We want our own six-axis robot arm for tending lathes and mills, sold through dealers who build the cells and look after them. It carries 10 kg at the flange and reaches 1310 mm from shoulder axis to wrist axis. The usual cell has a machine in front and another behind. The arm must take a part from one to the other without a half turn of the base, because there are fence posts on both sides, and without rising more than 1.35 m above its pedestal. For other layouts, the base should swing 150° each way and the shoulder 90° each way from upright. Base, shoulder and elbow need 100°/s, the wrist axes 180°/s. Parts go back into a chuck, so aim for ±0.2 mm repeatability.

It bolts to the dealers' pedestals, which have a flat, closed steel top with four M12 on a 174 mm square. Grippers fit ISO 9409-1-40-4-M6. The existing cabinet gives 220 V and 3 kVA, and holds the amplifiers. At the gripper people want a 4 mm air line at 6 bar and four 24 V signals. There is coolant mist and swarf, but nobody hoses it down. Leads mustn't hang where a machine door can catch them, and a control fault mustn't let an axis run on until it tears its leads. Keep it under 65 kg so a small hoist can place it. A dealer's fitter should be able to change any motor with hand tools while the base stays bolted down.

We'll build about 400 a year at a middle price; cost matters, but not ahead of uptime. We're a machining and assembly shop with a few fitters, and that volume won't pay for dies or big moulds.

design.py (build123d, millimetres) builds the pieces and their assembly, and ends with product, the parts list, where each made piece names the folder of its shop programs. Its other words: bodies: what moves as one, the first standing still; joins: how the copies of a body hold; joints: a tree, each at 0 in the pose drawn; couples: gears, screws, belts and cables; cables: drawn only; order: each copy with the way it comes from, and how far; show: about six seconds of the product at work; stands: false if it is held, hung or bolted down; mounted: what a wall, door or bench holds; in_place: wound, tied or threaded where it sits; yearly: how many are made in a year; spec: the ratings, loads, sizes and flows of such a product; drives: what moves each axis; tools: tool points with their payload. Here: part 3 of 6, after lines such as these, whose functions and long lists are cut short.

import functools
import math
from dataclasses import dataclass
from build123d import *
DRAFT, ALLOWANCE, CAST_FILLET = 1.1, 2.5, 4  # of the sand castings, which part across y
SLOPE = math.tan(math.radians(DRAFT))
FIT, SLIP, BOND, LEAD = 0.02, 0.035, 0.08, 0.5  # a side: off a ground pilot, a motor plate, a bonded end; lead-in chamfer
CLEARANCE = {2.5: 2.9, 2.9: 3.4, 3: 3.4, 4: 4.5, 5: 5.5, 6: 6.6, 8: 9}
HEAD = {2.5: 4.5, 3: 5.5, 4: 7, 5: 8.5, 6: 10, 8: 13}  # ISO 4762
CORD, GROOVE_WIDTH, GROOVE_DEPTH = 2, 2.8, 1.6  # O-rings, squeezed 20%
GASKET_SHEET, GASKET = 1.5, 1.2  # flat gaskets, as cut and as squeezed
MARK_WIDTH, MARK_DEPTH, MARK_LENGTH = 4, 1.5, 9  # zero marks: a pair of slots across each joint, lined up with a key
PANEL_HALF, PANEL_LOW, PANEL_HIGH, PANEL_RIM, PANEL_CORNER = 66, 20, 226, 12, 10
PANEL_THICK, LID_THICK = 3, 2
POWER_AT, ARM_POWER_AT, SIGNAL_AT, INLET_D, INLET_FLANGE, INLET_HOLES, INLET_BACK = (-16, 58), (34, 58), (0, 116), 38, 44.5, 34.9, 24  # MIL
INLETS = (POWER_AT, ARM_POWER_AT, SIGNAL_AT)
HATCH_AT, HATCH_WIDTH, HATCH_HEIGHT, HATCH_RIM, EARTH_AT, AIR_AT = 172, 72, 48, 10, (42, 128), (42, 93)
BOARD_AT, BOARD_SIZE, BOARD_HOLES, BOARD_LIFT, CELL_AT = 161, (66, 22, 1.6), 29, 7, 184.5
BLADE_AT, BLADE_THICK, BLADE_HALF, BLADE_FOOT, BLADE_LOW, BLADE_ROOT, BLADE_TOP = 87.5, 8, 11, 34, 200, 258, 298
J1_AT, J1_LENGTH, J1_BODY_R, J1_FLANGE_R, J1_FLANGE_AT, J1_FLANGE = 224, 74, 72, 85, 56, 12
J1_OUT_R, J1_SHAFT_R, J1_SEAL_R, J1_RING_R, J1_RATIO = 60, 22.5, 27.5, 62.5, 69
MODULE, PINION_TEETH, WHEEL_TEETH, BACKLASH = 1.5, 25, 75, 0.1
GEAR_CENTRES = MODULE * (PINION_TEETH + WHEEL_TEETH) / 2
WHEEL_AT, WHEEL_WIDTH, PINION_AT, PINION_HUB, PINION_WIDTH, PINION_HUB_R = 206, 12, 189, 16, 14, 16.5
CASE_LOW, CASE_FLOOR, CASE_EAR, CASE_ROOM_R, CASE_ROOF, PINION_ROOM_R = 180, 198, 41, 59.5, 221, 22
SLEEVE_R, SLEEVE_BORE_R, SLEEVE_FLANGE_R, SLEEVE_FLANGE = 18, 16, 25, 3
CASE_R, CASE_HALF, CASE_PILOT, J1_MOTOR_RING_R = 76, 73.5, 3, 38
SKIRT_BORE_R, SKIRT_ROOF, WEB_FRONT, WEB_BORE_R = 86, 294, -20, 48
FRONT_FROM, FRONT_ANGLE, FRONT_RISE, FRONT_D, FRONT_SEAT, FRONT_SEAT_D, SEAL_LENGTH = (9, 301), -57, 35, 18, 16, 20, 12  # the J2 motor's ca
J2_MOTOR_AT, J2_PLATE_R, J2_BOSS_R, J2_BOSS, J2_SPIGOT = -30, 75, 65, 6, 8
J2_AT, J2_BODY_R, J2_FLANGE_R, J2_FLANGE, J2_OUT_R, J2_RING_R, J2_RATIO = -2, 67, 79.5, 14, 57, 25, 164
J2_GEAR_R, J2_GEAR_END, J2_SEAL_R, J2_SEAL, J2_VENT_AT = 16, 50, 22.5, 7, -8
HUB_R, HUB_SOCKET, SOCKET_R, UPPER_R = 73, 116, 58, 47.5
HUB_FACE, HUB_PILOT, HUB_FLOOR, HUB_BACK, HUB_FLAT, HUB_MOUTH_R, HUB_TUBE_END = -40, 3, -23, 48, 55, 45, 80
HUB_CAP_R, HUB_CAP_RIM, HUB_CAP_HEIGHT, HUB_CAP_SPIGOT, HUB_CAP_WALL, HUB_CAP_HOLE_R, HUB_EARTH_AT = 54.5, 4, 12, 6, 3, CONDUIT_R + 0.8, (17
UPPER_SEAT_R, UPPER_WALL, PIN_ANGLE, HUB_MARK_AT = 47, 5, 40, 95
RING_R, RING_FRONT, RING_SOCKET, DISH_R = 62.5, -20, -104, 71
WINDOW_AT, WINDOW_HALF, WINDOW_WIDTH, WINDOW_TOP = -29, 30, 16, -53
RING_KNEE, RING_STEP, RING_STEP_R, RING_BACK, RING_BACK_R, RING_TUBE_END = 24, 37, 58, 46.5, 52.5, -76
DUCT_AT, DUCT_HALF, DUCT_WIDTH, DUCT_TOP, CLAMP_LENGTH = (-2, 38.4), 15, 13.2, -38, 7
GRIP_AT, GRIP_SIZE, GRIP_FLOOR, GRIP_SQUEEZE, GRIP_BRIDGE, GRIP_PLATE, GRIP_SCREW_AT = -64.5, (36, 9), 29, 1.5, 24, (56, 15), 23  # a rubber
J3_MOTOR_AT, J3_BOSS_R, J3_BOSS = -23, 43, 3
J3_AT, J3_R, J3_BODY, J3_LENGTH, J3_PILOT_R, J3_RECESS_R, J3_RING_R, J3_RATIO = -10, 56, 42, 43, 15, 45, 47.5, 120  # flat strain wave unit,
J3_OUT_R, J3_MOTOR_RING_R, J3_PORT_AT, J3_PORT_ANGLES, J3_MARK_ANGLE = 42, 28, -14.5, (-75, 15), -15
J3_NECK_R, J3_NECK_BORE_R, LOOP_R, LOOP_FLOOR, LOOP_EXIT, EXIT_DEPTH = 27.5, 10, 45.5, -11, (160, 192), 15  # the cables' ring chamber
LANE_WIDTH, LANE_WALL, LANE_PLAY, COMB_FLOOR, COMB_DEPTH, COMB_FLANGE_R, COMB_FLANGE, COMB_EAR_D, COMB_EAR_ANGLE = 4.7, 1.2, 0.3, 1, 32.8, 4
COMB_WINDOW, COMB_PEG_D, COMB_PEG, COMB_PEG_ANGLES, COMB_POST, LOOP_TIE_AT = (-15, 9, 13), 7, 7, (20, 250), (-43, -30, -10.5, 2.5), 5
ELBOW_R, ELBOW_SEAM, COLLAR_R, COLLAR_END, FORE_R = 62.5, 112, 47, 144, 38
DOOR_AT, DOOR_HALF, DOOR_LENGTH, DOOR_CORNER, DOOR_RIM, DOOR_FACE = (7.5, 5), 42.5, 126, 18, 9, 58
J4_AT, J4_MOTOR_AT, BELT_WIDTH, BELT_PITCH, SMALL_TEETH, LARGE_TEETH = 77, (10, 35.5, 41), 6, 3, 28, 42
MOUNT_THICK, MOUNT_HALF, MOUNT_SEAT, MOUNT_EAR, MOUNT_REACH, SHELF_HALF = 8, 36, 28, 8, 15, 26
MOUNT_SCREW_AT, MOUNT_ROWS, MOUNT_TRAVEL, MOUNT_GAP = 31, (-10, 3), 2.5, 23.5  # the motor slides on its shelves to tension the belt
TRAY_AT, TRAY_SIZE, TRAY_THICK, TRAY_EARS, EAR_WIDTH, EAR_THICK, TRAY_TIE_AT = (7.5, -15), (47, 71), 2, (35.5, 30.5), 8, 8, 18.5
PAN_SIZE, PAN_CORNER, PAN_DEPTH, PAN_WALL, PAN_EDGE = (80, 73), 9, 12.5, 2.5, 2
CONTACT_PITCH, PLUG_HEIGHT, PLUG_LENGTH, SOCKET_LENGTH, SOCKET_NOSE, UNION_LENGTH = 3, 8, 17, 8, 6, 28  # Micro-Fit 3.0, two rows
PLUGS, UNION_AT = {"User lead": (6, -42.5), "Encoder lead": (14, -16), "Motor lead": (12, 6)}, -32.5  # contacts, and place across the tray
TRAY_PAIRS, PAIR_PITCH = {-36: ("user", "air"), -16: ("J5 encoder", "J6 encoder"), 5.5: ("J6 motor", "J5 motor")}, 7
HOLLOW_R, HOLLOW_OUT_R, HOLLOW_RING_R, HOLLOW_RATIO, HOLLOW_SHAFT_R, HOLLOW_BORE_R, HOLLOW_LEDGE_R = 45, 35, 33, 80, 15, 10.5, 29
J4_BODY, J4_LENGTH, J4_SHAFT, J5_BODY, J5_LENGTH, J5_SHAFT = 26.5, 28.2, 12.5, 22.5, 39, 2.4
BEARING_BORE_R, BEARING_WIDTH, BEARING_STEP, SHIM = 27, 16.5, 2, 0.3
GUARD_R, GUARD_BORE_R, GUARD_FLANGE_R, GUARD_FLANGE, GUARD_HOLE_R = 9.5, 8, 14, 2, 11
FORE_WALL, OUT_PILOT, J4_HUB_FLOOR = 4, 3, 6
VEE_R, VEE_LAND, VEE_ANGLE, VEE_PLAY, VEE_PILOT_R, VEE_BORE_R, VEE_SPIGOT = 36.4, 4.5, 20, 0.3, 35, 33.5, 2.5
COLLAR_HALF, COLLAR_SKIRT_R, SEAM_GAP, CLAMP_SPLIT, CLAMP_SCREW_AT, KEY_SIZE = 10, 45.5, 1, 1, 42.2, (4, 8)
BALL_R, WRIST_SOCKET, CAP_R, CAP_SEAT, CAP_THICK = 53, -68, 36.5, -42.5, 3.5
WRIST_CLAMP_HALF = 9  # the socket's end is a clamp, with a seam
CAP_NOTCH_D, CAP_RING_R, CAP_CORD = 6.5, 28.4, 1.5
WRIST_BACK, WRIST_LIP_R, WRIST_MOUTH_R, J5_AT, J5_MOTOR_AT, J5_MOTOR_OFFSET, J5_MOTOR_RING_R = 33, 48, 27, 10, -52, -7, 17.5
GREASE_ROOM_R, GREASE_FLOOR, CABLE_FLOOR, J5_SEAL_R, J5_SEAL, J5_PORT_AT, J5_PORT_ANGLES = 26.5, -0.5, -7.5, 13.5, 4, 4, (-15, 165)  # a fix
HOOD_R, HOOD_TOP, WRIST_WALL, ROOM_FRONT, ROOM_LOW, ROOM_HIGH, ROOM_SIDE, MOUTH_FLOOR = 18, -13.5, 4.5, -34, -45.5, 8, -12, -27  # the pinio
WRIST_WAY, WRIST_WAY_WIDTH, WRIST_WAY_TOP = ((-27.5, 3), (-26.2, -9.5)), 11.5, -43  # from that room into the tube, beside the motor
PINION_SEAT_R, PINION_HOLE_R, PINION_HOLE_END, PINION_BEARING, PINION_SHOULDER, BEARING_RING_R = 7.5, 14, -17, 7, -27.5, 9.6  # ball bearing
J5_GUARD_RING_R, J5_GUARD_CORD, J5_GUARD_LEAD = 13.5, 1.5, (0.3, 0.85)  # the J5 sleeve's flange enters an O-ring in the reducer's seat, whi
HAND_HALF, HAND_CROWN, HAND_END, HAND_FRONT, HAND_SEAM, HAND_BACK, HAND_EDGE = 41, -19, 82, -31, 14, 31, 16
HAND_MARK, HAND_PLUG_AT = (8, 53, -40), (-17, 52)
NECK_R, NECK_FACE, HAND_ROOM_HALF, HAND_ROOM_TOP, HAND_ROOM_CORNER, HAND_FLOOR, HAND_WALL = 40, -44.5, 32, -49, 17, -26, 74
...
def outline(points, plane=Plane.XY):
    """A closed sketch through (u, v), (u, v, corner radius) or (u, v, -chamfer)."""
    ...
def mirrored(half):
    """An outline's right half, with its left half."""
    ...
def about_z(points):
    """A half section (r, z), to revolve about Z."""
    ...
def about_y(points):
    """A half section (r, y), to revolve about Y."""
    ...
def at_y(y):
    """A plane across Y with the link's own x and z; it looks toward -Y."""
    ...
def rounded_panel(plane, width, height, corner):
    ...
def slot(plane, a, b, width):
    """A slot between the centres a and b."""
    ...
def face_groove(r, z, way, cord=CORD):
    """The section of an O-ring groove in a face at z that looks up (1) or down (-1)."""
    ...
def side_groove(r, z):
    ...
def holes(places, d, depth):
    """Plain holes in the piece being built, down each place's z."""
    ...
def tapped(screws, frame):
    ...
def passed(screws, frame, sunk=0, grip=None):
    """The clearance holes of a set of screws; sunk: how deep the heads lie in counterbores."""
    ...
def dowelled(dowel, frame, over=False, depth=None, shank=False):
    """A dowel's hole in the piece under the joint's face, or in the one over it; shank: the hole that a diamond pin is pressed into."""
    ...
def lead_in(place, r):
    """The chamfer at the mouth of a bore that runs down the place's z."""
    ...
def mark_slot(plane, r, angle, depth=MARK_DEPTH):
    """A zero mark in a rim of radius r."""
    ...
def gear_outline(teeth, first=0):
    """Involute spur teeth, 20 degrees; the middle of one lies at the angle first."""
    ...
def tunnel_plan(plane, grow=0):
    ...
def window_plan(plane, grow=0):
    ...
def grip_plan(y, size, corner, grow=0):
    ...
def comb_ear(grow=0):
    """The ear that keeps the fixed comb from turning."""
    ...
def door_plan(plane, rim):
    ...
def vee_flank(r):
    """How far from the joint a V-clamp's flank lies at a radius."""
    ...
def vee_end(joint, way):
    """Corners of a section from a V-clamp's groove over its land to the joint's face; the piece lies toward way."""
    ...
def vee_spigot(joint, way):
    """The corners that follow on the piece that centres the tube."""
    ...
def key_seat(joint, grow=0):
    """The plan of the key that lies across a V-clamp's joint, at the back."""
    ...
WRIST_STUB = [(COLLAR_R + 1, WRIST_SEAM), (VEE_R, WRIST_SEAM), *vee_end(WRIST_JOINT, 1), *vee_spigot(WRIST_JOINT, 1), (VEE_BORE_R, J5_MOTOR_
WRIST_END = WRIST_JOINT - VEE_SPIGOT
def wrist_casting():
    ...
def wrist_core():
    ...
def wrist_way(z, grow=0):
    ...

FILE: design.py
def make_wrist():
    seal, motor = GREASE_FLOOR - J5_SEAL, Pos(0, J5_MOTOR_OFFSET, J5_MOTOR_AT)
    with BuildPart() as part:
        add(wrist_casting())
        add(wrist_core(), mode=Mode.SUBTRACT)
        # along J5: cap seat in front; sleeve hole, shaft seal, grease room and reducer seat behind
        revolve(about_y([(0, -60), (CAP_R + 1, -60), (CAP_R + 1, CAP_SEAT), (WRIST_MOUTH_R + LEAD, CAP_SEAT), (WRIST_MOUTH_R, CAP_SEAT + LEAD), (WRIST_MOUTH_R, MOUTH_FLOOR), (0, MOUTH_FLOOR)]), Axis.Y, mode=Mode.SUBTRACT)
        revolve(about_y([(0, CABLE_FLOOR - 1), (GUARD_HOLE_R, CABLE_FLOOR - 1), (GUARD_HOLE_R, seal), (J5_SEAL_R, seal), (J5_SEAL_R, GREASE_FLOOR - LEAD), (J5_SEAL_R + LEAD, GREASE_FLOOR), (GREASE_ROOM_R, GREASE_FLOOR),
                         (GREASE_ROOM_R, J5_AT), (HOLLOW_R, J5_AT), (HOLLOW_R, WRIST_BACK - LEAD), (HOLLOW_R + LEAD, WRIST_BACK), (HOLLOW_R + 1, WRIST_BACK), (HOLLOW_R + 1, 60), (0, 60)]), Axis.Y, mode=Mode.SUBTRACT)
        # along the forearm: the stub for the clamp, the cable way, and the motor's seats
        revolve(about_z(WRIST_STUB + [(0, WRIST_END - 10), (COLLAR_R + 1, WRIST_END - 10)]), mode=Mode.SUBTRACT)
        extrude(key_seat(WRIST_JOINT, 0.4), -KEY_SIZE[0], mode=Mode.SUBTRACT)
        extrude(wrist_way(WRIST_END), WRIST_WAY_TOP - WRIST_END, mode=Mode.SUBTRACT)
        holes([motor * FLIP], SERVO_40.pilot, SERVO_PILOT + 0.5)
        lead_in(motor * FLIP, SERVO_40.pilot / 2)
        holes([motor * FLIP], 2 * PINION_HOLE_R, PINION_HOLE_END - J5_MOTOR_AT)
        lead_in(motor * Pos(0, 0, SERVO_PILOT + 0.5) * FLIP, PINION_HOLE_R)
        revolve(motor * face_groove(J5_MOTOR_RING_R, 0, -1), Axis(motor.position, (0, 0, 1)), mode=Mode.SUBTRACT)
        extrude(mark_slot(at_y(WRIST_BACK), HOLLOW_R, 90), MARK_WIDTH, mode=Mode.SUBTRACT)
        holes(J5_PLUGS.faces(ON_WRIST), J5_PLUGS.d - J5_PLUGS.pitch, BALL_R - GREASE_ROOM_R + 1)
        holes([place * FLIP for place in J5_PLUGS.faces(ON_WRIST)], J5_PLUGS.d, 2)
        for screws in (J5_CASE_SCREWS, J5_MOTOR_SCREWS, J5_PLUGS, WRIST_CAP_SCREWS, WRIST_EARTH):
            tapped(screws, ON_WRIST)
    return part.part


def hand_plan(y, half, end):
    """The hand seen from behind: a round crown on straight sides."""
    with BuildSketch(at_y(y)) as sketch:
        with BuildLine():
            ThreePointArc((half, HAND_CROWN), (0, HAND_CROWN - half), (-half, HAND_CROWN))
            Polyline((-half, HAND_CROWN), (-half, end), (half, end), (half, HAND_CROWN))
        make_face()
    return sketch.sketch


def hand_room(y, end, corner):
    return outline(mirrored([(HAND_ROOM_HALF, HAND_ROOM_TOP, HAND_ROOM_CORNER), (HAND_ROOM_HALF, end, corner)]), at_y(y))


@functools.cache
def hand_casting():
    back, face = HAND_BACK + ALLOWANCE, NECK_FACE - ALLOWANCE
    with BuildPart() as part:
        extrude(hand_plan(back, HAND_HALF + (back - HAND_SEAM) * SLOPE, HAND_END + ALLOWANCE + 1), back - HAND_FRONT, dir=(0, -1, 0), taper=DRAFT)
        fillet(part.edges().group_by(Axis.Y)[0].filter_by(lambda e: e.center().Z < HAND_END), HAND_EDGE)
        revolve(about_y([(0, face), (NECK_R - 0.5, face), (NECK_R, -14), (0, -14)]), Axis.Y)
        # zero mark pad
        half, end, top = HAND_MARK
        extrude(outline(mirrored([(half + 1, 30), (half + 1, end + 1, 2)]), at_y(HAND_FRONT + 1)), HAND_FRONT + 1 - top, taper=6)
        fillet(part.edges().filter_by(lambda e: top - 1 < e.center().Y < -14 and abs(math.hypot(e.center().X, e.center().Z) - NECK_R + 0.2) < 0.6 and e.geom_type != GeomType.LINE), CAST_FILLET)
        revolve(about_y([(0, face), (HOLLOW_OUT_R - ALLOWANCE, face), (HOLLOW_OUT_R - ALLOWANCE - 0.5, NECK_FLOOR - ALLOWANCE, 3), (0, NECK_FLOOR - ALLOWANCE)]), Axis.Y, mode=Mode.SUBTRACT)
    return part.part


@functools.cache
def hand_core():
    with BuildPart() as part:
        extrude(hand_room(HAND_FLOOR, HAND_WALL - ALLOWANCE, 9), HAND_FLOOR - HAND_BACK - 30)
        fillet(part.edges().group_by(Axis.Y)[0], 8)
        # stock on the seats of the earth tag and the cable clamp
        extrude(earth_seat(-0.1), ALLOWANCE, taper=5, mode=Mode.SUBTRACT)
        revolve(about_y([(0, HAND_SEAT), (HAND_CLAMP_R + 0.4, HAND_SEAT), (HAND_CLAMP_R + 0.3, HAND_SEAT + ALLOWANCE), (0, HAND_SEAT + ALLOWANCE)]), Axis.Y, mode=Mode.SUBTRACT)
    return part.part


def hand_mark():
    return slot(at_y(HAND_MARK[2] + 2), (0, NECK_R + 5), (0, HAND_MARK[1] + 5), MARK_WIDTH)


def earth_seat(grow=0):
    """A bright seat for the earth tag."""
    return slot(Plane(HAND_EARTH.faces(ON_HAND)[0]), (0, 0), (0, -10), 10 + 2 * grow)


def make_hand():
    step, nose = NECK_FLOOR + 2.5, Pos(0, 0, HAND_END)
    with BuildPart() as part:
        add(hand_casting())
        add(hand_core(), mode=Mode.SUBTRACT)
        split(bisect_by=at_y(NECK_FACE), keep=Keep.BOTTOM)
        split(bisect_by=at_y(HAND_BACK), keep=Keep.TOP)
        split(bisect_by=Plane.XY.offset(HAND_END), keep=Keep.BOTTOM)
        with Locations((0, HAND_SEAM, HAND_WALL)):
            Box(100, 30, 150, align=(Align.CENTER, Align.MIN, Align.MAX), mode=Mode.SUBTRACT)
        extrude(rounded_panel(at_y(HAND_FLOOR + 0.5).shift_origin((0, HAND_FLOOR + 0.5, HAND_WALL - 12)), 2 * HAND_ROOM_HALF - 2, 24, 6.5), -50, mode=Mode.SUBTRACT)
        revolve(about_y([(0, NECK_FACE), (HOLLOW_OUT_R + LEAD, NECK_FACE), (HOLLOW_OUT_R, NECK_FACE + LEAD), (HOLLOW_OUT_R, NECK_FLOOR), (GUARD_HOLE_R, NECK_FLOOR), (GUARD_HOLE_R, step), (NECK_DUCT_R, step), (NECK_DUCT_R, HAND_SEAT),
                         (HAND_CLAMP_R + 0.5, HAND_SEAT), (HAND_CLAMP_R + 0.5, HAND_SEAT + 4), (0, HAND_SEAT + 4)]), Axis.Y, mode=Mode.SUBTRACT)
        extrude(hand_mark(), 3, mode=Mode.SUBTRACT)
        holes([nose], SERVO_40.pilot, HAND_END - HAND_WALL + 1)
        lead_in(nose, SERVO_40.pilot / 2)
        passed(J5_OUT_SCREWS, ON_HAND, sunk=20)
        passed(J6_PLATE_SCREWS, ON_HAND, sunk=5)
        dowelled(J5_DOWEL, ON_HAND, over=True, depth=HAND_FLOOR - NECK_FLOOR + 8, shank=True)
        extrude(earth_seat(), 20, mode=Mode.SUBTRACT)
        for screws in (J6_CASE_SCREWS, HAND_COVER_SCREWS, HAND_PLUG, HAND_EARTH, HAND_CLAMP_SCREWS):
            tapped(screws, ON_HAND)
    return part.part


# ================================================================ turned pieces: half sections (r, z)
J2_PLATE_SECTION = [(J2_GEAR_R + 3, SERVO_PILOT + 1), (SERVO_100.pilot / 2, SERVO_PILOT + 1), (SERVO_100.pilot / 2, 0, -LEAD), (J2_BOSS_R, 0, -1), (J2_BOSS_R, J2_BOSS), (J2_PLATE_R, J2_BOSS, -1), (J2_PLATE_R, J2_PLATE),
                    (WEB_BORE_R - SLIP, J2_PLATE), (WEB_BORE_R - SLIP, J2_PLATE + J2_SPIGOT, -LEAD), (J2_SEAL_R, J2_PLATE + J2_SPIGOT, -LEAD), (J2_SEAL_R, J2_PLATE + J2_SPIGOT - J2_SEAL), (J2_GEAR_R + 3, J2_PLATE + J2_SPIGOT - J2_SEAL)]
J2_PLATE_GROOVE = J2_PLATE + J2_SPIGOT / 2
J3_PLATE_SECTION = [(SERVO_60.pilot / 2, 0, -LEAD), (J3_BOSS_R, 0, -1), (J3_BOSS_R, J3_BOSS), (J3_R - 0.1, J3_BOSS, -1), (J3_R - 0.1, J3_PLATE, -LEAD), (J3_RECESS_R - FIT, J3_PLATE),
                    (J3_RECESS_R - FIT, J3_PLATE + OUT_PILOT, -LEAD), (SERVO_60.pilot / 2, J3_PLATE + OUT_PILOT, -LEAD)]
J3_NECK_SECTION = [(J3_NECK_BORE_R, OUT_PILOT + 0.5), (J3_PILOT_R, OUT_PILOT + 0.5), (J3_PILOT_R, 0, -LEAD), (J3_NECK_R, 0, -LEAD), (J3_NECK_R, J3_NECK, -LEAD), (J3_PILOT_R - FIT, J3_NECK),
                   (J3_PILOT_R - FIT, J3_NECK + OUT_PILOT, -LEAD), (J3_NECK_BORE_R, J3_NECK + OUT_PILOT)]
HUB_CAP_SECTION = [(HUB_CAP_HOLE_R, HUB_CAP_HEIGHT - HUB_CAP_WALL), (HUB_CAP_HOLE_R, HUB_CAP_HEIGHT), (36, HUB_CAP_HEIGHT, 6), (45, HUB_CAP_RIM), (HUB_CAP_R, HUB_CAP_RIM, -1), (HUB_CAP_R, 0), (HUB_MOUTH_R - 0.1, 0), (HUB_MOUTH_R - 0.1, -HUB_CAP_SPIGOT, -LEAD),
                   (41, -HUB_CAP_SPIGOT), (41, 2), (34, HUB_CAP_HEIGHT - HUB_CAP_WALL)]
WRIST_CAP_SECTION = [(0, -CAP_THICK), (CAP_R, -CAP_THICK, 1.5), (CAP_R, 0), (WRIST_MOUTH_R - 0.1, 0), (WRIST_MOUTH_R - 0.1, 1.5, -LEAD), (0, 1.5)]
J4_HUB_NOSE = 0.1 - BEARING_WIDTH - SHIM  # it keeps the cable sleeve in the reducer
J4_HUB_SECTION = [(GUARD_HOLE_R, J4_HUB_NOSE, -LEAD), (GUARD_FLANGE_R + 1, J4_HUB_NOSE, -LEAD), (GUARD_FLANGE_R + 1, -OUT_PILOT), (BEARING_BORE_R - FIT, -OUT_PILOT, -LEAD), (BEARING_BORE_R - FIT, 0), (VEE_R, 0, -0.3),
                  *vee_end(J4_HUB_TOP, -1), *vee_spigot(J4_HUB_TOP, -1), (VEE_BORE_R, J4_HUB_FLOOR), (GUARD_HOLE_R, J4_HUB_FLOOR, -1)]
TOOL_SECTION = [(0, 0), (TOOL_COLLAR_R, 0, -LEAD), (TOOL_COLLAR_R, TOOL_THICK - TOOL_RIM, -LEAD), (TOOL_R - FIT, TOOL_THICK - TOOL_RIM), (TOOL_R - FIT, TOOL_THICK, -LEAD), (0, TOOL_THICK)]
WHEEL_TIP_R, PINION_TIP_R = (MODULE * (teeth / 2 + 1) for teeth in (WHEEL_TEETH, PINION_TEETH))
KEYWAY_TOP = SERVO_80.shaft / 2 + 2.8  # DIN 6885

def tube_section(r, wall, seat, length, first, second):
    """A tube whose ends are turned to their sockets, over the lengths first and second."""
    end = seat - BOND
    return [(r - wall, 0, -LEAD), (end, 0, -LEAD), (end, first + 0.5), (r, first + 1), (r, length - second - 1), (end, length - second - 0.5), (end, length, -0.3), (r - wall, length, -LEAD)]


def tube_vee(joint, way, half):
    """One end of the forearm tube, from the clamp's groove to the bore; half: the clamp's half length."""
    edge, recess = joint + way * (half + VEE_PLAY), joint + way * (VEE_SPIGOT + LEAD)
    return [(FORE_R, edge), (VEE_R, edge), *vee_end(joint, way), (VEE_PILOT_R, joint, -0.3), (VEE_PILOT_R, recess), (FORE_R - FORE_WALL, recess)]


def clamp_section(half, skirt=0):
    """A V-clamp's ring, its joint at z = 0; the collar has a skirt over the bearing's screws."""
    lip, channel = VEE_R + VEE_PLAY, FORE_R + VEE_PLAY
    low = [(lip, -half, -0.3), *[(COLLAR_SKIRT_R, -half), (COLLAR_SKIRT_R, skirt)] * bool(skirt), (COLLAR_R, skirt or -half, -LEAD if skirt else 1)]
    return low + [(COLLAR_R, half, 1.5 if skirt else -0.2), (lip, half, -0.3), (lip, vee_flank(lip)), (channel, vee_flank(channel)), (channel, -vee_flank(channel)), (lip, -vee_flank(lip))]


def sleeve_section(bore, r, flange_r, flange, length, lead=None):
    """A cable sleeve that hangs from its flange at z = 0; lead: the depth and length of a lead-in on the flange's rim."""
    rim = [(flange_r, lead[1] - flange), (flange_r - lead[0], -flange)] if lead else [(flange_r, -flange)]
    return [(bore, 0, -0.8), (flange_r, 0), *rim, (r, -flange), (r, -length, -0.3), (bore, -length, -LEAD)]


UPPER_TUBE_SECTION = tube_section(UPPER_R, UPPER_WALL, UPPER_SEAT_R, UPPER_TUBE, HUB_SOCKET - HUB_TUBE_END, RING_TUBE_END - RING_SOCKET)
FORE_TUBE_SECTION = tube_vee(0, 1, COLLAR_HALF) + tube_vee(FORE_TUBE, -1, WRIST_CLAMP_HALF)[::-1]
COLLAR_LOW = ELBOW_SEAM + SEAM_GAP - COLLAR_JOINT
COLLAR_SECTION, WRIST_CLAMP_SECTION = clamp_section(COLLAR_HALF, COLLAR_LOW), clamp_section(WRIST_CLAMP_HALF)
SLEEVE_SECTION = sleeve_section(SLEEVE_BORE_R, SLEEVE_R, SLEEVE_FLANGE_R, SLEEVE_FLANGE, J1_AT + J1_LENGTH - CASE_LOW + 3)
# the J4 sleeve ends beyond its pulley's screws, the J5 sleeve beyond the wall of the grease room
J4_GUARD_LENGTH, J5_GUARD_LENGTH = J4_LENGTH + J4_SHAFT + LARGE_PULLEY_SCREWS.grip + 3.5, J5_LENGTH + J5_AT - CABLE_FLOOR + 2
J5_GUARD_FLANGE_R = J5_GUARD_RING_R - GROOVE_DEPTH / 2 * J5_GUARD_CORD / CORD
J4_GUARD_SECTION = sleeve_section(GUARD_BORE_R, GUARD_R, GUARD_FLANGE_R, GUARD_FLANGE, J4_GUARD_LENGTH)
J5_GUARD_SECTION = sleeve_section(GUARD_BORE_R, GUARD_R, J5_GUARD_FLANGE_R, GUARD_FLANGE, J5_GUARD_LENGTH, J5_GUARD_LEAD)


def make_j2_plate():
    with BuildPart() as part:
        revolve(about_z(J2_PLATE_SECTION))
        revolve(side_groove(WEB_BORE_R, J2_PLATE_GROOVE), mode=Mode.SUBTRACT)
        passed(J2_MOTOR_SCREWS, MOTOR_2)
    return part.part


def make_j3_plate():
    with BuildPart() as part:
        revolve(about_z(J3_PLATE_SECTION))
        revolve(face_groove(J3_MOTOR_RING_R, 0, -1), mode=Mode.SUBTRACT)
        holes(J3_PLUGS.faces(MOTOR_3), J3_PLUGS.d - J3_PLUGS.pitch, J3_R - SERVO_60.pilot / 2 + 1)
        for screws in (J3_MOTOR_SCREWS, J3_CASE_SCREWS, J3_PLUGS, J3_SHIELD_SCREWS):
            tapped(screws, MOTOR_3)
    return part.part


def make_j3_neck():
    with BuildPart() as part:
        revolve(about_z(J3_NECK_SECTION))
        passed(J3_OUT_SCREWS, AT_J3_NECK)
        dowelled(J3_DOWEL, AT_J3_NECK, over=True, shank=True)
        dowelled(NECK_DOWEL, AT_J3_NECK, shank=True)
    return part.part


def make_hub_cap():
    with BuildPart() as part:
        revolve(about_z(HUB_CAP_SECTION))
        revolve(side_groove(HUB_MOUTH_R, -HUB_CAP_SPIGOT / 2), mode=Mode.SUBTRACT)
        passed(HUB_CAP_SCREWS, AT_HUB_CAP)
    return part.part


def make_wrist_cap():
    with BuildPart() as part:
        revolve(about_z(WRIST_CAP_SECTION))
        revolve(face_groove(CAP_RING_R, 0, 1, CAP_CORD), mode=Mode.SUBTRACT)
        passed(WRIST_CAP_SCREWS, AT_WRIST_CAP)
        holes([seat * Pos(0, 0, 3) for seat in WRIST_CAP_SCREWS.seats(AT_WRIST_CAP)], CAP_NOTCH_D, 3)  # notches for the heads
    return part.part


def make_upper_tube():
    with BuildPart() as part:
        revolve(about_z(UPPER_TUBE_SECTION))
        holes(within(AT_UPPER_TUBE, HUB_PINS + RING_PINS), PIN_D, UPPER_PIN + 2)
    return part.part


def make_fore_tube():
    with BuildPart() as part:
        revolve(about_z(FORE_TUBE_SECTION))
        for joint in (0, FORE_TUBE):
            extrude(key_seat(joint, 0.4), -KEY_SIZE[0], mode=Mode.SUBTRACT)
    return part.part


def make_j4_hub():
    with BuildPart() as part:
        revolve(about_z(J4_HUB_SECTION))
        extrude(key_seat(J4_HUB_TOP, 0.4), -KEY_SIZE[0], mode=Mode.SUBTRACT)
        passed(J4_OUT_SCREWS, AT_J4_HUB, grip=J4_HUB_FLOOR)
        dowelled(HUB_DOWEL, AT_J4_HUB, over=True, depth=J4_HUB_FLOOR)
    return part.part


def collar_mark():
    return mark_slot(Plane.XY.offset(COLLAR_LOW), COLLAR_R, -90, MARK_DEPTH / 2)


def make_clamp(section, screws, frame):
    """The front half of a V-clamp, which is tapped."""
    with BuildPart() as part:
        revolve(about_z(section))
        split(bisect_by=at_y(-CLAMP_SPLIT / 2), keep=Keep.TOP)
        tapped(screws, frame)
        if section is COLLAR_SECTION:
            extrude(collar_mark(), MARK_LENGTH, mode=Mode.SUBTRACT)
    return part.part


def make_clamp_cap(section, screws, frame):
    """The rear half, which takes the screws' heads and the key."""
    with BuildPart() as part:
        revolve(about_z(section))
        split(bisect_by=at_y(CLAMP_SPLIT / 2), keep=Keep.BOTTOM)
        passed(screws, frame, sunk=COLLAR_R / 2)
        extrude(key_seat(0, 0.4), -KEY_SIZE[0] - VEE_PLAY, mode=Mode.SUBTRACT)
    return part.part


def make_tool_flange():
    with BuildPart() as part:
        revolve(about_z(TOOL_SECTION))
        revolve(about_z([(0, TOOL_THICK - TOOL_RECESS), (TOOL_RECESS_R, TOOL_THICK - TOOL_RECESS), (TOOL_RECESS_R, TOOL_THICK - LEAD), (TOOL_RECESS_R + LEAD, TOOL_THICK), (0, TOOL_THICK)]), mode=Mode.SUBTRACT)
        revolve(about_z([(0, 2.5), (J6_PILOT_R, 2.5), (J6_PILOT_R, LEAD), (J6_PILOT_R + LEAD, 0), (0, 0)]), mode=Mode.SUBTRACT)
        revolve(face_groove(TOOL_RING_R, 0, -1), mode=Mode.SUBTRACT)
        holes([Pos(TOOL_CIRCLE_R, 0, TOOL_THICK)], PIN_D, TOOL_THICK)
        extrude(mark_slot(Plane.XY, TOOL_COLLAR_R, 90), TOOL_THICK - TOOL_RIM, mode=Mode.SUBTRACT)
        dowelled(J6_DOWEL, AT_TOOL, over=True, depth=TOOL_THICK, shank=True)
        tapped(TOOL_HOLES, AT_TOOL)
        passed(TOOL_SCREWS, AT_TOOL, sunk=4)
    return part.part


def make_j1_sleeve():
    with BuildPart() as part:
        revolve(about_z(SLEEVE_SECTION))
    return part.part


def make_j4_sleeve():
    with BuildPart() as part:
        revolve(about_z(J4_GUARD_SECTION))
    return part.part


def make_wrist_sleeve():
    with BuildPart() as part:
        revolve(about_z(J5_GUARD_SECTION))
    return part.part


def make_j1_wheel():
    with BuildPart() as part:
        extrude(gear_outline(WHEEL_TEETH), WHEEL_WIDTH)
        revolve(about_z([(0, 0), (J1_SHAFT_R + LEAD, 0), (J1_SHAFT_R, LEAD), (J1_SHAFT_R, WHEEL_WIDTH - LEAD), (J1_SHAFT_R + LEAD, WHEEL_WIDTH), (0, WHEEL_WIDTH)]), mode=Mode.SUBTRACT)
        passed(WHEEL_SCREWS, AT_WHEEL)
    return part.part


def make_j1_pinion():
    r, length = SERVO_80.shaft / 2, PINION_HUB + PINION_WIDTH
    with BuildPart() as part:
        Cylinder(PINION_HUB_R, PINION_HUB, align=UP)
        extrude(Pos(0, 0, PINION_HUB) * gear_outline(PINION_TEETH, first=90), PINION_WIDTH)
        revolve(about_z([(0, 0), (r + LEAD, 0), (r, LEAD), (r, length - LEAD), (r + LEAD, length), (0, length)]), mode=Mode.SUBTRACT)
        Box(KEYWAY_TOP, SERVO_80.key, length, align=(Align.MIN, Align.CENTER, Align.MIN), mode=Mode.SUBTRACT)
        tapped(PINION_SCREW, AT_PINION)
    return part.part


# ================================================================ milled pieces
def gear_case_plan():
    with BuildSketch() as sketch:
        Circle(CASE_R)
        Rectangle(3 * CASE_R, 2 * CASE_HALF, mode=Mode.INTERSECT)  # two flats to grip
        with Locations((GEAR_CENTRES, 0)):
            Rectangle(2 * CASE_EAR, 2 * CASE_EAR)
        fillet(sketch.vertices().group_by(Axis.X)[-1], 8)
        fillet(sketch.vertices().filter_by(lambda v: abs(abs(v.Y) - CASE_EAR) < 0.01).group_by(Axis.X)[0], 14)
    return sketch.sketch


def make_gear_case():
    top, floor, motor = J1_AT - CASE_LOW, CASE_FLOOR - CASE_LOW, Pos(GEAR_CENTRES, 0, 0)
    with BuildPart() as part:
        extrude(gear_case_plan(), top + CASE_PILOT)
        with Locations((CASE_R, 0, top)):
            Box(2 * CASE_EAR, 3 * CASE_EAR, CASE_PILOT, align=(Align.MIN, Align.CENTER, Align.MIN), mode=Mode.SUBTRACT)
        # seal seat, wheel room, and the register that centres the case on the reducer
        revolve(about_z([(0, 0), (J1_SHAFT_R + 1.5, 0), (J1_SHAFT_R + 1.5, floor - J2_SEAL), (J1_SEAL_R, floor - J2_SEAL), (J1_SEAL_R, floor - LEAD), (J1_SEAL_R + LEAD, floor), (CASE_ROOM_R, floor), (CASE_ROOM_R, top),
                         (J1_BODY_R, top), (J1_BODY_R, top + CASE_PILOT - LEAD), (J1_BODY_R + LEAD, top + CASE_PILOT), (0, top + CASE_PILOT)]), mode=Mode.SUBTRACT)
        holes([motor * FLIP], 2 * PINION_ROOM_R, CASE_ROOF - CASE_LOW)
        holes([motor * FLIP], SERVO_80.pilot, SERVO_PILOT + 1)
        lead_in(motor * FLIP, SERVO_80.pilot / 2)
        revolve(motor * face_groove(J1_MOTOR_RING_R, 0, -1), Axis(motor.position, (0, 0, 1)), mode=Mode.SUBTRACT)
        passed(GEAR_CASE_SCREWS, AT_CASE)
        tapped(J1_MOTOR_SCREWS, AT_CASE)
        tapped(J1_PLUG, AT_CASE)
    return part.part


def mount_plan():
    low, side = MOUNT_SEAT - J4_MOTOR_AT[1], SERVO_40.side / 2 + 0.5
    return outline(mirrored([(side, -side, 1.5), (side, low, 3), (MOUNT_HALF, low), (MOUNT_HALF, low + MOUNT_EAR), (side, low + MOUNT_EAR, 3), (side, side, 1.5)]))


def mount_forks():
    return [slot(at_y(0), (way * (MOUNT_SCREW_AT - MOUNT_TRAVEL), z), (way * MOUNT_HALF, z), CLEARANCE[MOUNT_SCREWS.d]) for way in (1, -1) for z in MOUNT_ROWS]


def make_j4_mount():
    with BuildPart() as part:
        extrude(Pos(0, 0, -MOUNT_REACH) * mount_plan(), MOUNT_REACH + MOUNT_THICK)
        Box(2 * MOUNT_GAP, 2 * SERVO_40.side, MOUNT_REACH, align=DOWN, mode=Mode.SUBTRACT)
        holes([FLIP], SERVO_40.pilot, MOUNT_THICK)
        lead_in(FLIP, SERVO_40.pilot / 2)
        for fork in mount_forks():
            extrude(fork, MOUNT_EAR + 1, both=True, mode=Mode.SUBTRACT)
        tapped(J4_MOTOR_SCREWS, AT_MOUNT)
    return part.part


def make_j6_plate():
    with BuildPart() as part:
        extrude(rounded_panel(Plane.XY, *J6_PLATE_SIZE, 3), J6_PLATE)
        revolve(about_z([(0, J6_PLATE), (SERVO_40.pilot / 2 - FIT, J6_PLATE), (SERVO_40.pilot / 2 - FIT, J6_PLATE + OUT_PILOT, -LEAD), (0, J6_PLATE + OUT_PILOT)]))
        holes([FLIP], SERVO_40.pilot, SERVO_PILOT + 0.5)
        lead_in(FLIP, SERVO_40.pilot / 2)
        holes([FLIP], J6_PLATE_BORE, J6_PLATE + OUT_PILOT)
        tapped(J6_MOTOR_SCREWS, MOTOR_6)
        tapped(J6_PLATE_SCREWS, MOTOR_6)
    return part.part


def pan_plan(z, wall=0):
    return rounded_panel(Plane((TRAY_AT[0] - DOOR_AT[0], DOOR_AT[1] - TRAY_AT[1], z)), PAN_SIZE[0] + 2 * wall, PAN_SIZE[1] + 2 * wall, PAN_CORNER + wall)


def make_elbow_cover():
    with BuildPart() as part:
        extrude(door_plan(Plane.XY, DOOR_RIM - 0.5), LID_THICK)
        extrude(pan_plan(0, PAN_WALL), PAN_DEPTH + PAN_WALL)
        fillet(part.edges().group_by(Axis.Z)[-1], PAN_EDGE)
        extrude(pan_plan(0), PAN_DEPTH, mode=Mode.SUBTRACT)
        holes([place * Pos(0, 0, LID_THICK) for place in DOOR_SCREWS.faces(AT_DOOR)], CLEARANCE[DOOR_SCREWS.d], LID_THICK)
    return part.part


COVER_SEAT, COVER_END = HAND_SEAM + GASKET, HAND_WALL - FOAM


def make_hand_cover():
    with BuildPart() as part:
        extrude(hand_plan(COVER_SEAT, HAND_HALF, COVER_END), HAND_BACK - COVER_SEAT, dir=(0, 1, 0))
        fillet(part.edges().group_by(Axis.Y)[-1].filter_by(lambda e: e.center().Z < COVER_END - 1), COVER_EDGE)
        extrude(hand_room(COVER_SEAT, HAND_END + 9, 9), HAND_BACK - COVER_WALL - COVER_SEAT, dir=(0, 1, 0), mode=Mode.SUBTRACT)
        passed(HAND_COVER_SCREWS, ON_HAND, sunk=8)
        tapped(USER_SOCKET, ON_HAND)
        tapped(HAND_AIR, ON_HAND)
    return part.part


# ================================================================ cable guides; they are sintered, since the combs' deep, thin walls have no room for draft
def comb_section(floor, way):
    """From the rim over the floor and round the three walls, which stand toward way."""
    inner, top, tip = J3_NECK_R + LANE_PLAY, floor + way * COMB_FLOOR, floor + way * COMB_DEPTH
    walls = [[(r - LANE_WIDTH / 2, top), (r - LANE_WIDTH / 2, tip, -0.3), (r - LANE_WIDTH / 2 - LANE_WALL, tip, -0.3), (r - LANE_WIDTH / 2 - LANE_WALL, top)] for r in LANE_RADII[::-1]]
    return [(LOOP_R - LANE_PLAY, top), *[corner for wall in walls for corner in wall][:-1], (inner, floor)]


def make_fixed_comb():
    """Its flange lies between the bracket and the reducer's case; the leads come in through a window in its walls."""
    case, foot, rim, (left, right, height) = J3_AT + J3_BODY, J3_OUT_R + 0.8, LOOP_R - LANE_PLAY, COMB_WINDOW
    with BuildPart() as part:
        revolve(about_y(comb_section(FIXED_COMB_AT, 1) + [(foot, FIXED_COMB_AT), (foot, case), (COMB_FLANGE_R, case), (COMB_FLANGE_R, case + COMB_FLANGE), (rim, case + COMB_FLANGE)]), Axis.Y)
        extrude(comb_ear(), -COMB_FLANGE)
        with BuildSketch(at_y(case)) as mouth:
            add(outline([(left - 2, 0), (right, 0), (right, -J3_R), (left - 2, -J3_R)]))
            Circle(foot, mode=Mode.SUBTRACT)
        extrude(mouth.sketch, -COMB_DEPTH / 4, mode=Mode.SUBTRACT)
        with BuildSketch(at_y(FIXED_COMB_AT + COMB_FLOOR)) as window:
            add(outline([(left, 0), (right, 0), (right, -J3_R), (left, -J3_R)]))
            Circle(LANE_RADII[0], mode=Mode.SUBTRACT)
        extrude(window.sketch, -height, mode=Mode.SUBTRACT)
    return part.part


def make_turning_comb():
    """Two pegs are screwed into the elbow's floor; the leads leave through the floor, and are tied to a post."""
    left, right, low, thick = COMB_POST
    with BuildPart() as part:
        revolve(about_y(comb_section(LOOP_FLOOR, -1) + [(LOOP_R - LANE_PLAY, LOOP_FLOOR)]), Axis.Y)
        for r in LANE_RADII:
            with BuildSketch(at_y(LOOP_FLOOR)) as lane:
                Circle(r + LANE_WIDTH / 2)
                Circle(r - LANE_WIDTH / 2, mode=Mode.SUBTRACT)
                add(outline([(0, low + thick), (0, LOOP_FOOT), (-J3_R, LOOP_FOOT), (-J3_R, low + thick)]), mode=Mode.INTERSECT)
            extrude(lane.sketch, COMB_FLOOR, mode=Mode.SUBTRACT)
        extrude(outline([(x, z, 1) for x, z in ((left, low), (right, low), (right, low + thick), (left, low + thick))], at_y(LOOP_FLOOR)), LOOP_FLOOR - LOOP_TIE_AT - SMALL_TIE_WIDTH)
        with Locations(*COMB_SCREWS.faces(ON_ELBOW)):
            Cylinder(COMB_PEG_D / 2, COMB_PEG, align=DOWN)
        holes(COMB_SCREWS.faces(ON_ELBOW), 2.3, COMB_PEG)
    return part.part


def plug_width(contacts):
    return CONTACT_PITCH * contacts / 2 + 1


def on_tray(x, z):
    """A place on the tray, at a z of the elbow; x runs along the leads, from the tray's middle."""
    return AT_TRAY * Pos(x, TRAY_AT[1] - z, 0)


# the ties' places, and the widths that they go round
LEAD_TIES, LEAD_TIE_WIDTH = [on_tray(way * TRAY_TIE_AT, z) for z in TRAY_PAIRS for way in (1, -1)], PAIR_PITCH + 4
PLUG_TIES, PLUG_TIE_WIDTH = [on_tray(9, PLUGS["Motor lead"][1]), on_tray(9, UNION_AT - 5.5)], plug_width(PLUGS["Motor lead"][0])
WIDE_TIES, WIDE_TIE_WIDTH = [on_tray(4, PLUGS["Encoder lead"][1])], plug_width(PLUGS["Encoder lead"][0])


def make_tray():
    """The leads lie on saddles, and each tie has two slots."""
    with BuildPart() as part:
        extrude(rounded_panel(Plane.XY, *TRAY_SIZE, 2), TRAY_THICK)
        for way in (1, -1):
            extrude(slot(Plane.XY, (-TRAY_EARS[0], way * TRAY_EARS[1]), (TRAY_EARS[0], way * TRAY_EARS[1]), EAR_WIDTH - 1), TRAY_THICK)
        with Locations(*within(AT_TRAY, LEAD_TIES)):
            Box(SMALL_TIE_WIDTH + 2, LEAD_TIE_WIDTH, TRAY_THICK + PLUG_HEIGHT / 2 - 1.8, align=UP)
        for places, width in ((LEAD_TIES, LEAD_TIE_WIDTH), (PLUG_TIES, PLUG_TIE_WIDTH), (WIDE_TIES, WIDE_TIE_WIDTH)):
            with Locations(*within(AT_TRAY, places)), GridLocations(0, width + 1.5 * TIE_THICK, 1, 2):
                Box(SMALL_TIE_WIDTH + 0.6, 1.5 * TIE_THICK, TRAY_THICK, align=UP, mode=Mode.SUBTRACT)
        passed(TRAY_SCREWS, AT_TRAY)
    return part.part


# In the hand each lead comes up the J5 sleeve at (x, z), and runs on under the J6 motor toward a second place
HAND_LEADS = dict(zip(("J6 motor", "earth", "air", "user", "J6 encoder"), zip(evenly(3.3, 5, 54), ((23.3, 28), (0, 36), (-7, USER_AT[1]), (7, USER_AT[1]), (23, -30)))))

def make_hand_clamp():
    """Each groove is a little shallower than its lead; the screws' seats are open to the rim."""
    with BuildPart() as part:
        revolve(about_y([(0, HAND_SEAT + 4), (NECK_DUCT_R - 2, HAND_SEAT + 4, 2), (NECK_DUCT_R - 2, HAND_SEAT), (HAND_CLAMP_R, HAND_SEAT), (HAND_CLAMP_R, HAND_SEAT + HAND_CLAMP_THICK, -LEAD), (0, HAND_SEAT + HAND_CLAMP_THICK)]), Axis.Y)
        for name, (start, end) in HAND_LEADS.items():
            d = ARM_LEADS[name][0]
            extrude(slot(at_y(HAND_SEAT), start, end, d + LEAD_GRIP), LEAD_GRIP - d, mode=Mode.SUBTRACT)
        passed(HAND_CLAMP_SCREWS, ON_HAND)
        for seat, rim in zip(HAND_CLAMP_SCREWS.seats(ON_HAND), polar(HAND_CLAMP_R, HAND_CLAMP_ANGLES)):
            x, y, z = seat.position
            extrude(slot(at_y(y), (x, z), rim, HAND_CLAMP_SCREWS.bore), -HAND_CLAMP_THICK, mode=Mode.SUBTRACT)
    return part.part


# ================================================================ moulded rubber inserts
# Each is slit with a knife from its rim to its holes, and closes round the leads in its seat
def lead_holes(spots, top, depth):
    """Holes that grip their leads, in the rubber being built: diameter, x, y."""
    for d, x, y in spots:
        holes([Pos(x, y, top)], d - LEAD_GRIP, depth)


def ribbon(way):
    """The arm's leads in their two rows; the motors' row lies toward way."""
    return [(d, place, way * row * ROW_GAP / 2) for d, row, place in ARM_LEADS.values()]


def loop_lane(name):
    """A lead's radius in the ring chamber, and how high its middle lies over a comb's floor."""
    r, names = next(lane for lane in zip(LANE_RADII, LOOP_LANES) if name in lane[1])
    return r, sum(ARM_LEADS[under][0] for under in names[:names.index(name)]) + ARM_LEADS[name][0] / 2


def duct_lane(name):
    """Where a lead stands in the duct, so that it bends into its lane of the ring chamber."""
    r, height = loop_lane(name)
    return LOOP_ENTRY_R * (1 - math.sin(math.radians(LOOP_ENTRY))) - r, J3_AT + J3_BODY + height


def insert_body(plan, grip, length):
    """The body of the rubber insert being built; its ends taper to enter the hole."""
    extrude(plan, length)
    chamfer(edges().filter_by(Plane.XY), grip + INSERT_LEAD)


def make_tunnel_seal():
    with BuildPart() as part:
        insert_body(tunnel_plan(Plane.XY, RIBBON_GRIP), RIBBON_GRIP, SEAL_LENGTH)
        lead_holes(ribbon(-1), SEAL_LENGTH, SEAL_LENGTH)
    return part.part


def make_window_seal():
    with BuildPart() as part:
        insert_body(window_plan(Plane.XY, WINDOW_GRIP), WINDOW_GRIP, CLAMP_LENGTH)
        lead_holes([(ARM_LEADS[name][0], x, WINDOW_AT) for name, x in WINDOW_LANES.items()], CLAMP_LENGTH, CLAMP_LENGTH)
    return part.part


def make_duct_clamp():
    """It stands proud of its pocket, and the plate squeezes it onto the leads."""
    with BuildPart() as part:
        extrude(grip_plan(GRIP_FLOOR, GRIP_SIZE, 3), GRIP_FLOOR - RING_BACK - GRIP_SQUEEZE)
        lead_holes([(ARM_LEADS[name][0], *duct_lane(name)) for names in LOOP_LANES for name in names], GRIP_AT + GRIP_SIZE[1] / 2, GRIP_SIZE[1])
        for first, _, last in LOOP_LANES:
            extrude(slot(Plane.XY.offset(GRIP_AT), duct_lane(first), duct_lane(last), LANE_WAIST), GRIP_SIZE[1] / 2, both=True, mode=Mode.SUBTRACT)
    return part.part


# ================================================================ sheet pieces
def make_stop_blade():
    with BuildPart() as part:
        extrude(outline(mirrored([(BLADE_FOOT, BLADE_LOW, 4), (BLADE_FOOT, BLADE_ROOT, 4), (BLADE_HALF, BLADE_ROOT, 5), (BLADE_HALF, BLADE_TOP, 2)])), BLADE_THICK)
        passed(BLADE_SCREWS, AT_BLADE)
    return part.part


AT_HAND_GASKET = ON_HAND * Pos(0, HAND_SEAM, 0) * ALONG_Y


def make_hand_gasket():
    flat = ALONG_Y.inverse()
    with BuildPart() as part:
        extrude(flat * hand_plan(0, HAND_HALF, COVER_END - 1), GASKET_SHEET, dir=(0, 0, 1))
        extrude(flat * hand_room(0, HAND_END + 9, 9), GASKET_SHEET, dir=(0, 0, 1), mode=Mode.SUBTRACT)
        passed(HAND_COVER_SCREWS, AT_HAND_GASKET)
    return part.part


def make_hand_end_gasket():
    low, roof = HAND_SEAM, HAND_BACK - COVER_WALL
    with BuildPart() as part:
        extrude(outline(mirrored([(HAND_ROOM_HALF, roof, 1), (HAND_ROOM_HALF, low), (HAND_HALF, low), (HAND_HALF, HAND_BACK, COVER_EDGE)])), FOAM_SHEET)
    return part.part


def make_grip_plate():
    with BuildPart() as part:
        extrude(rounded_panel(Plane.XY, *GRIP_PLATE, 4), LID_THICK)
        passed(GRIP_SCREWS, AT_GRIP)
    return part.part


def lead_cover(near, far, rear, front, foot, rim):
    """A folded sheet, in the piece being built: a flange at foot, a wall at far with a lip at rim, and a welded end at the rear."""
    up, bend = math.copysign(SHIELD, rim - foot), 2 * SHIELD
    extrude(outline([(near, foot), (far, foot, bend), (far, rim, bend), (far - SHIELD_LIP, rim), (far - SHIELD_LIP, rim - up),
                     (far - SHIELD, rim - up, SHIELD), (far - SHIELD, foot + up, SHIELD), (near, foot + up)], at_y(front)), front - rear - SHIELD)
    extrude(outline([(near, foot), (far, foot, bend), (far, rim, bend), (near, rim)], at_y(rear + SHIELD)), SHIELD)


def make_j2_shield():
    with BuildPart() as part:
        lead_cover(*J2_SHIELD)
        passed(J2_SHIELD_SCREWS, WORLD)
    return part.part


def make_j3_shield():
    with BuildPart() as part:
        lead_cover(*J3_SHIELD)
        for left, right, low, high in J3_SHIELD_FEET:
            extrude(outline([(left, low), (right, low), (right, high), (left, high)], at_y(J3_SHIELD[3] + SHIELD)), SHIELD)
        passed(J3_SHIELD_SCREWS, ON_RING)
    return part.part


def make_elbow_gasket():
    with BuildPart() as part:
        extrude(door_plan(Plane.XY, DOOR_RIM + 1), GASKET_SHEET)
        extrude(door_plan(Plane.XY, -1), GASKET_SHEET, mode=Mode.SUBTRACT)
        passed(DOOR_SCREWS, AT_DOOR)
    return part.part


def panel_plan(y, width, height, corner):
    return rounded_panel(Plane((0, y, 0)), width, height, corner)


def make_panel():
    with BuildPart() as part:
        extrude(panel_plan(PANEL_MIDDLE, 2 * PANEL_HALF, PANEL_HEIGHT, PANEL_CORNER), PANEL_THICK)
        extrude(panel_plan(HATCH_AT, HATCH_WIDTH, HATCH_HEIGHT, 4), PANEL_THICK, mode=Mode.SUBTRACT)
        holes(on(WORLD, PANEL_THICK, INLETS), INLET_D + 0.5, PANEL_THICK)
        passed(PANEL_SCREWS, AT_PANEL)
        holes([Pos(*EARTH_AT, PANEL_THICK)], EARTH_D, PANEL_THICK)
        for screws in (INLET_SCREWS, HATCH_SCREWS, PANEL_AIR):
            tapped(screws, AT_PANEL)
    return part.part


def make_panel_gasket():
    with BuildPart() as part:
        extrude(panel_plan(PANEL_MIDDLE, 2 * PANEL_HALF, PANEL_HEIGHT, PANEL_CORNER), GASKET_SHEET)
        extrude(panel_plan(PANEL_MIDDLE, 2 * (PANEL_HALF - PANEL_RIM), PANEL_HEIGHT - 2 * PANEL_RIM, PANEL_CORNER), GASKET_SHEET, mode=Mode.SUBTRACT)
        holes(PANEL_SCREWS.seats(AT_PANEL), CLEARANCE[PANEL_SCREWS.d], PANEL_THICK)
    return part.part


STANDOFF_D = 4.2
STANDOFFS = [place * Pos(0, 0, -BOARD_LIFT - PANEL_THICK) for place in BOARD_SCREWS.places]


def hatch_plan():
    return panel_plan(0, HATCH_WIDTH + 2 * HATCH_RIM, HATCH_HEIGHT + HATCH_RIM, 5)


def make_battery_gasket():
    with BuildPart() as part:
        extrude(hatch_plan(), GASKET_SHEET)
        extrude(panel_plan(0, HATCH_WIDTH, HATCH_HEIGHT, 4), GASKET_SHEET, mode=Mode.SUBTRACT)
        passed(HATCH_SCREWS, AT_HATCH)
    return part.part


def make_battery_cover():
    with BuildPart() as part:
        extrude(hatch_plan(), PANEL_THICK)
        passed(HATCH_SCREWS, AT_HATCH)
        holes([place * FLIP for place in within(AT_HATCH, STANDOFFS)], STANDOFF_D, PANEL_THICK)
        tapped(HOLDER_SCREWS, AT_HATCH)
    return part.part


def make_battery_board():
    with BuildPart() as part:
        Box(*BOARD_SIZE, align=UP)
        holes(BOARD_SCREWS.seats(AT_BOARD), 3.2, BOARD_SIZE[2])
    return part.part


# ================================================================ bought: servo motors
POWER_PLUG, ENCODER_PLUG = (-118, 72, 14, 100), (-203, 60, 12, 81)  # along the motor, block's height, radius, end


def quartered(points):
    """An outline from its first eighth, which runs from +x to the diagonal."""
    quarter = points + [(p[1], p[0], *p[2:]) for p in points[::-1] if p[0] != p[1]]
    return outline([(*tuple(Vector(p[0], p[1]).rotate(Axis.Z, 90 * k))[:2], *p[2:]) for k in range(4) for p in quarter])


def servo_frame(servo):
    half = servo.side / 2
    if servo is SERVO_100:
        return quartered([(half - 2, 20), (half - 5, 21.5), (half - 5, 25), (half - 2, 26.5), (half - 2, 30.5), (41, 30.5), (34.5, 34.5)])
    notch = servo.circle / 2 * math.sqrt(0.5) - HEAD[servo.screw] / 2 - 2
    return quartered([(half, notch, 1.5), (notch, notch, 4)])


def servo_socket(servo, z, width, y=0):
    """A small keyed socket with its plug, on the +x side."""
    with Locations((servo.side / 2 - 3, y, z)):
        Box(servo.side / 6 + 3, width, min(width, 20), align=(Align.MIN, Align.CENTER, Align.CENTER))


def encoder_socket(servo):
    """Its place along the motor, its width, and how far it lies aside."""
    return -servo.brake - servo.side / 10, servo.side / 5, -0.14 * servo.side


def servo_connector(z, block, r, end):
    """The 100 frame's connector block, with a bayonet socket and its plug."""
    with Locations((30, 0, z)):
        Box(block - 30, 2 * r + 8, 2 * r + 6, align=(Align.MIN, Align.CENTER, Align.CENTER))
    revolve(Pos(0, 0, z) * outline([(block, 0), (block, r - 2), (end - 17, r - 2), (end - 17, r, -1), (end, r, -2), (end, 0)]), Axis((0, 0, z), (1, 0, 0)))


def make_stator(servo):
    bore, shaft = 0.27 * servo.side, servo.shaft / 2 + 0.05
    with BuildPart() as part:
        extrude(rounded_panel(Plane.XY, servo.side, servo.side, servo.side / 12), -servo.flange)
        revolve(about_z([(0, 0), (servo.pilot / 2 - FIT, 0), (servo.pilot / 2 - FIT, SERVO_PILOT, -0.3), (0, SERVO_PILOT)]))
        holes(on(WORLD, 0, motor_holes(servo)), CLEARANCE[servo.screw], servo.flange)
        if servo is SERVO_100:
            Cylinder(servo.side / 2 - 4, 3 * servo.flange, align=DOWN)
            extrude(Pos(0, 0, -2.4 * servo.flange) * servo_frame(servo), 2.4 * servo.flange - servo.stator)
            with Locations((0, 0, -72)):
                Box(servo.side - 2, 36, servo.stator - 72, align=DOWN)  # rating plate pads
            servo_connector(*POWER_PLUG)
        else:
            extrude(servo_frame(servo), -servo.stator)
        revolve(about_z([(0, 5), (shaft, 5), (shaft, -servo.flange - 5), (bore, -servo.flange - 5), (bore, 7 - servo.stator), (shaft, 7 - servo.stator), (shaft, -servo.stator), (0, -servo.stator)]), mode=Mode.SUBTRACT)
    return part.part


def make_brake(servo):
    shaft, room, middle = servo.shaft / 2 + 0.05, 0.3 * servo.side, -(servo.stator + servo.brake) / 2
    with BuildPart() as part:
        extrude(Pos(0, 0, -servo.stator) * servo_frame(servo), servo.stator - servo.brake)
        if servo is SERVO_100:
            with Locations((0, 0, -servo.stator)):
                Box(servo.side - 2, 36, servo.brake - servo.stator - 6, align=DOWN)
        else:
            servo_socket(servo, middle, servo.side / 3)
        revolve(about_z([(0, -servo.stator), (shaft, -servo.stator), (shaft, middle + 2.3), (room, middle + 2.3), (room, middle - 2.3), (shaft, middle - 2.3), (shaft, -servo.brake), (0, -servo.brake)]), mode=Mode.SUBTRACT)
    return part.part


def make_encoder(servo):
    back = Plane.XY.offset(-servo.brake)
    with BuildPart() as part:
        if servo is SERVO_100:
            revolve(about_z([(0, -servo.brake), (42, -servo.brake), (42, -servo.brake - 8, -2), (35, -servo.brake - 8), (34, -servo.length, -2), (0, -servo.length)]))
            with Locations(back), PolarLocations(32, 4):
                Cylinder(7, servo.length - servo.brake - 1, align=DOWN)
            with Locations(back), PolarLocations(35, 12, 15):
                Box(8, 2.5, servo.length - servo.brake - 6, align=DOWN)
            servo_connector(*ENCODER_PLUG)
            with Locations((0, 0, -servo.length)), PolarLocations(34.5, 4):  # the sunk heads of the cover's screws
                Cylinder(3.25, 4, align=UP, mode=Mode.SUBTRACT)
                with Locations((0, 0, 1.5)):
                    Cylinder(2.5, 3, align=UP)
        else:
            extrude(Pos(0, 0, -servo.brake) * quartered([(servo.side / 2 - 1, 0.26 * servo.side, 1.5), (0.26 * servo.side, 0.26 * servo.side, 1.5)]), servo.brake - servo.length)
            with Locations(back), GridLocations(0.58 * servo.side, 0.58 * servo.side, 2, 2):  # the heads of the tie screws
                Cylinder(0.045 * servo.side, 0.06 * servo.side, align=DOWN)
            servo_socket(servo, *encoder_socket(servo))
        holes([back.location], 0.55 * servo.side, servo.length - servo.brake - 4)
    return part.part


def make_rotor(servo):
    """Shaft, magnets, brake disc and code disc."""
    r, magnets, disc, middle = servo.shaft / 2 - FIT / 2, 0.27 * servo.side - 0.5, 0.3 * servo.side - 1, -(servo.stator + servo.brake) / 2
    front, rear, code = -servo.flange - 6, 8 - servo.stator, -servo.brake - 6
    with BuildPart() as part:
        revolve(about_z([(0, servo.shaft_length), (r, servo.shaft_length, -LEAD), (r, front), (magnets, front), (magnets, rear), (r, rear), (r, middle + 2), (disc, middle + 2), (disc, middle - 2), (r, middle - 2),
                         (r, code), (0.22 * servo.side, code), (0.22 * servo.side, code - 1.5), (0, code - 1.5)]))
        extrude(slot(Plane.YZ.offset(r - 2), (0, 12), (0, servo.shaft_length - 5), servo.key - FIT), 2 + servo.key / 2 - 0.5)
        if servo.end_screw:
            holes([Pos(0, 0, servo.shaft_length)], servo.end_screw, 2.5 * servo.end_screw)
    return part.part


def shaft_seat(servo, start, end):
    """The keyed bore for a motor's shaft, from start to end."""
    with BuildSketch(Plane.XY.offset(start)) as sketch:
        Circle(servo.shaft / 2)
        Rectangle(servo.shaft / 2 + servo.key / 2 - 0.2, servo.key, align=(Align.MIN, Align.CENTER))
    extrude(sketch.sketch, end - start, mode=Mode.SUBTRACT)


# ================================================================ bought: reducers
# Diameters, masses and ratings are those of the catalogue sizes named; their bolt circles are made to order
J1_ROWS, J2_ROWS = [(J1_OUT_R + 0.25, z, 3) for z in (12, 50)], [(J2_OUT_R + 0.25, z, 3.5) for z in (9, 44)]  # bearing rows: radius, height, half size
J3_ROWS, HOLLOW_ROWS, J6_ROWS = [(J3_OUT_R + 0.25, 32, 3)], [(HOLLOW_OUT_R + 0.15, 17, 2.5)], [(J6_OUT_R + 0.15, 19, 1.4)]


def race(r, z, half):
    return about_z([(r - half, z), (r, z - half), (r + half, z), (r, z + half)])


def races(rows):
    for row in rows:
        revolve(race(*row), mode=Mode.SUBTRACT)


def make_roller_row(r, z, half):
    with BuildPart() as part:
        revolve(race(r, 0, half - 0.05))
    return part.part
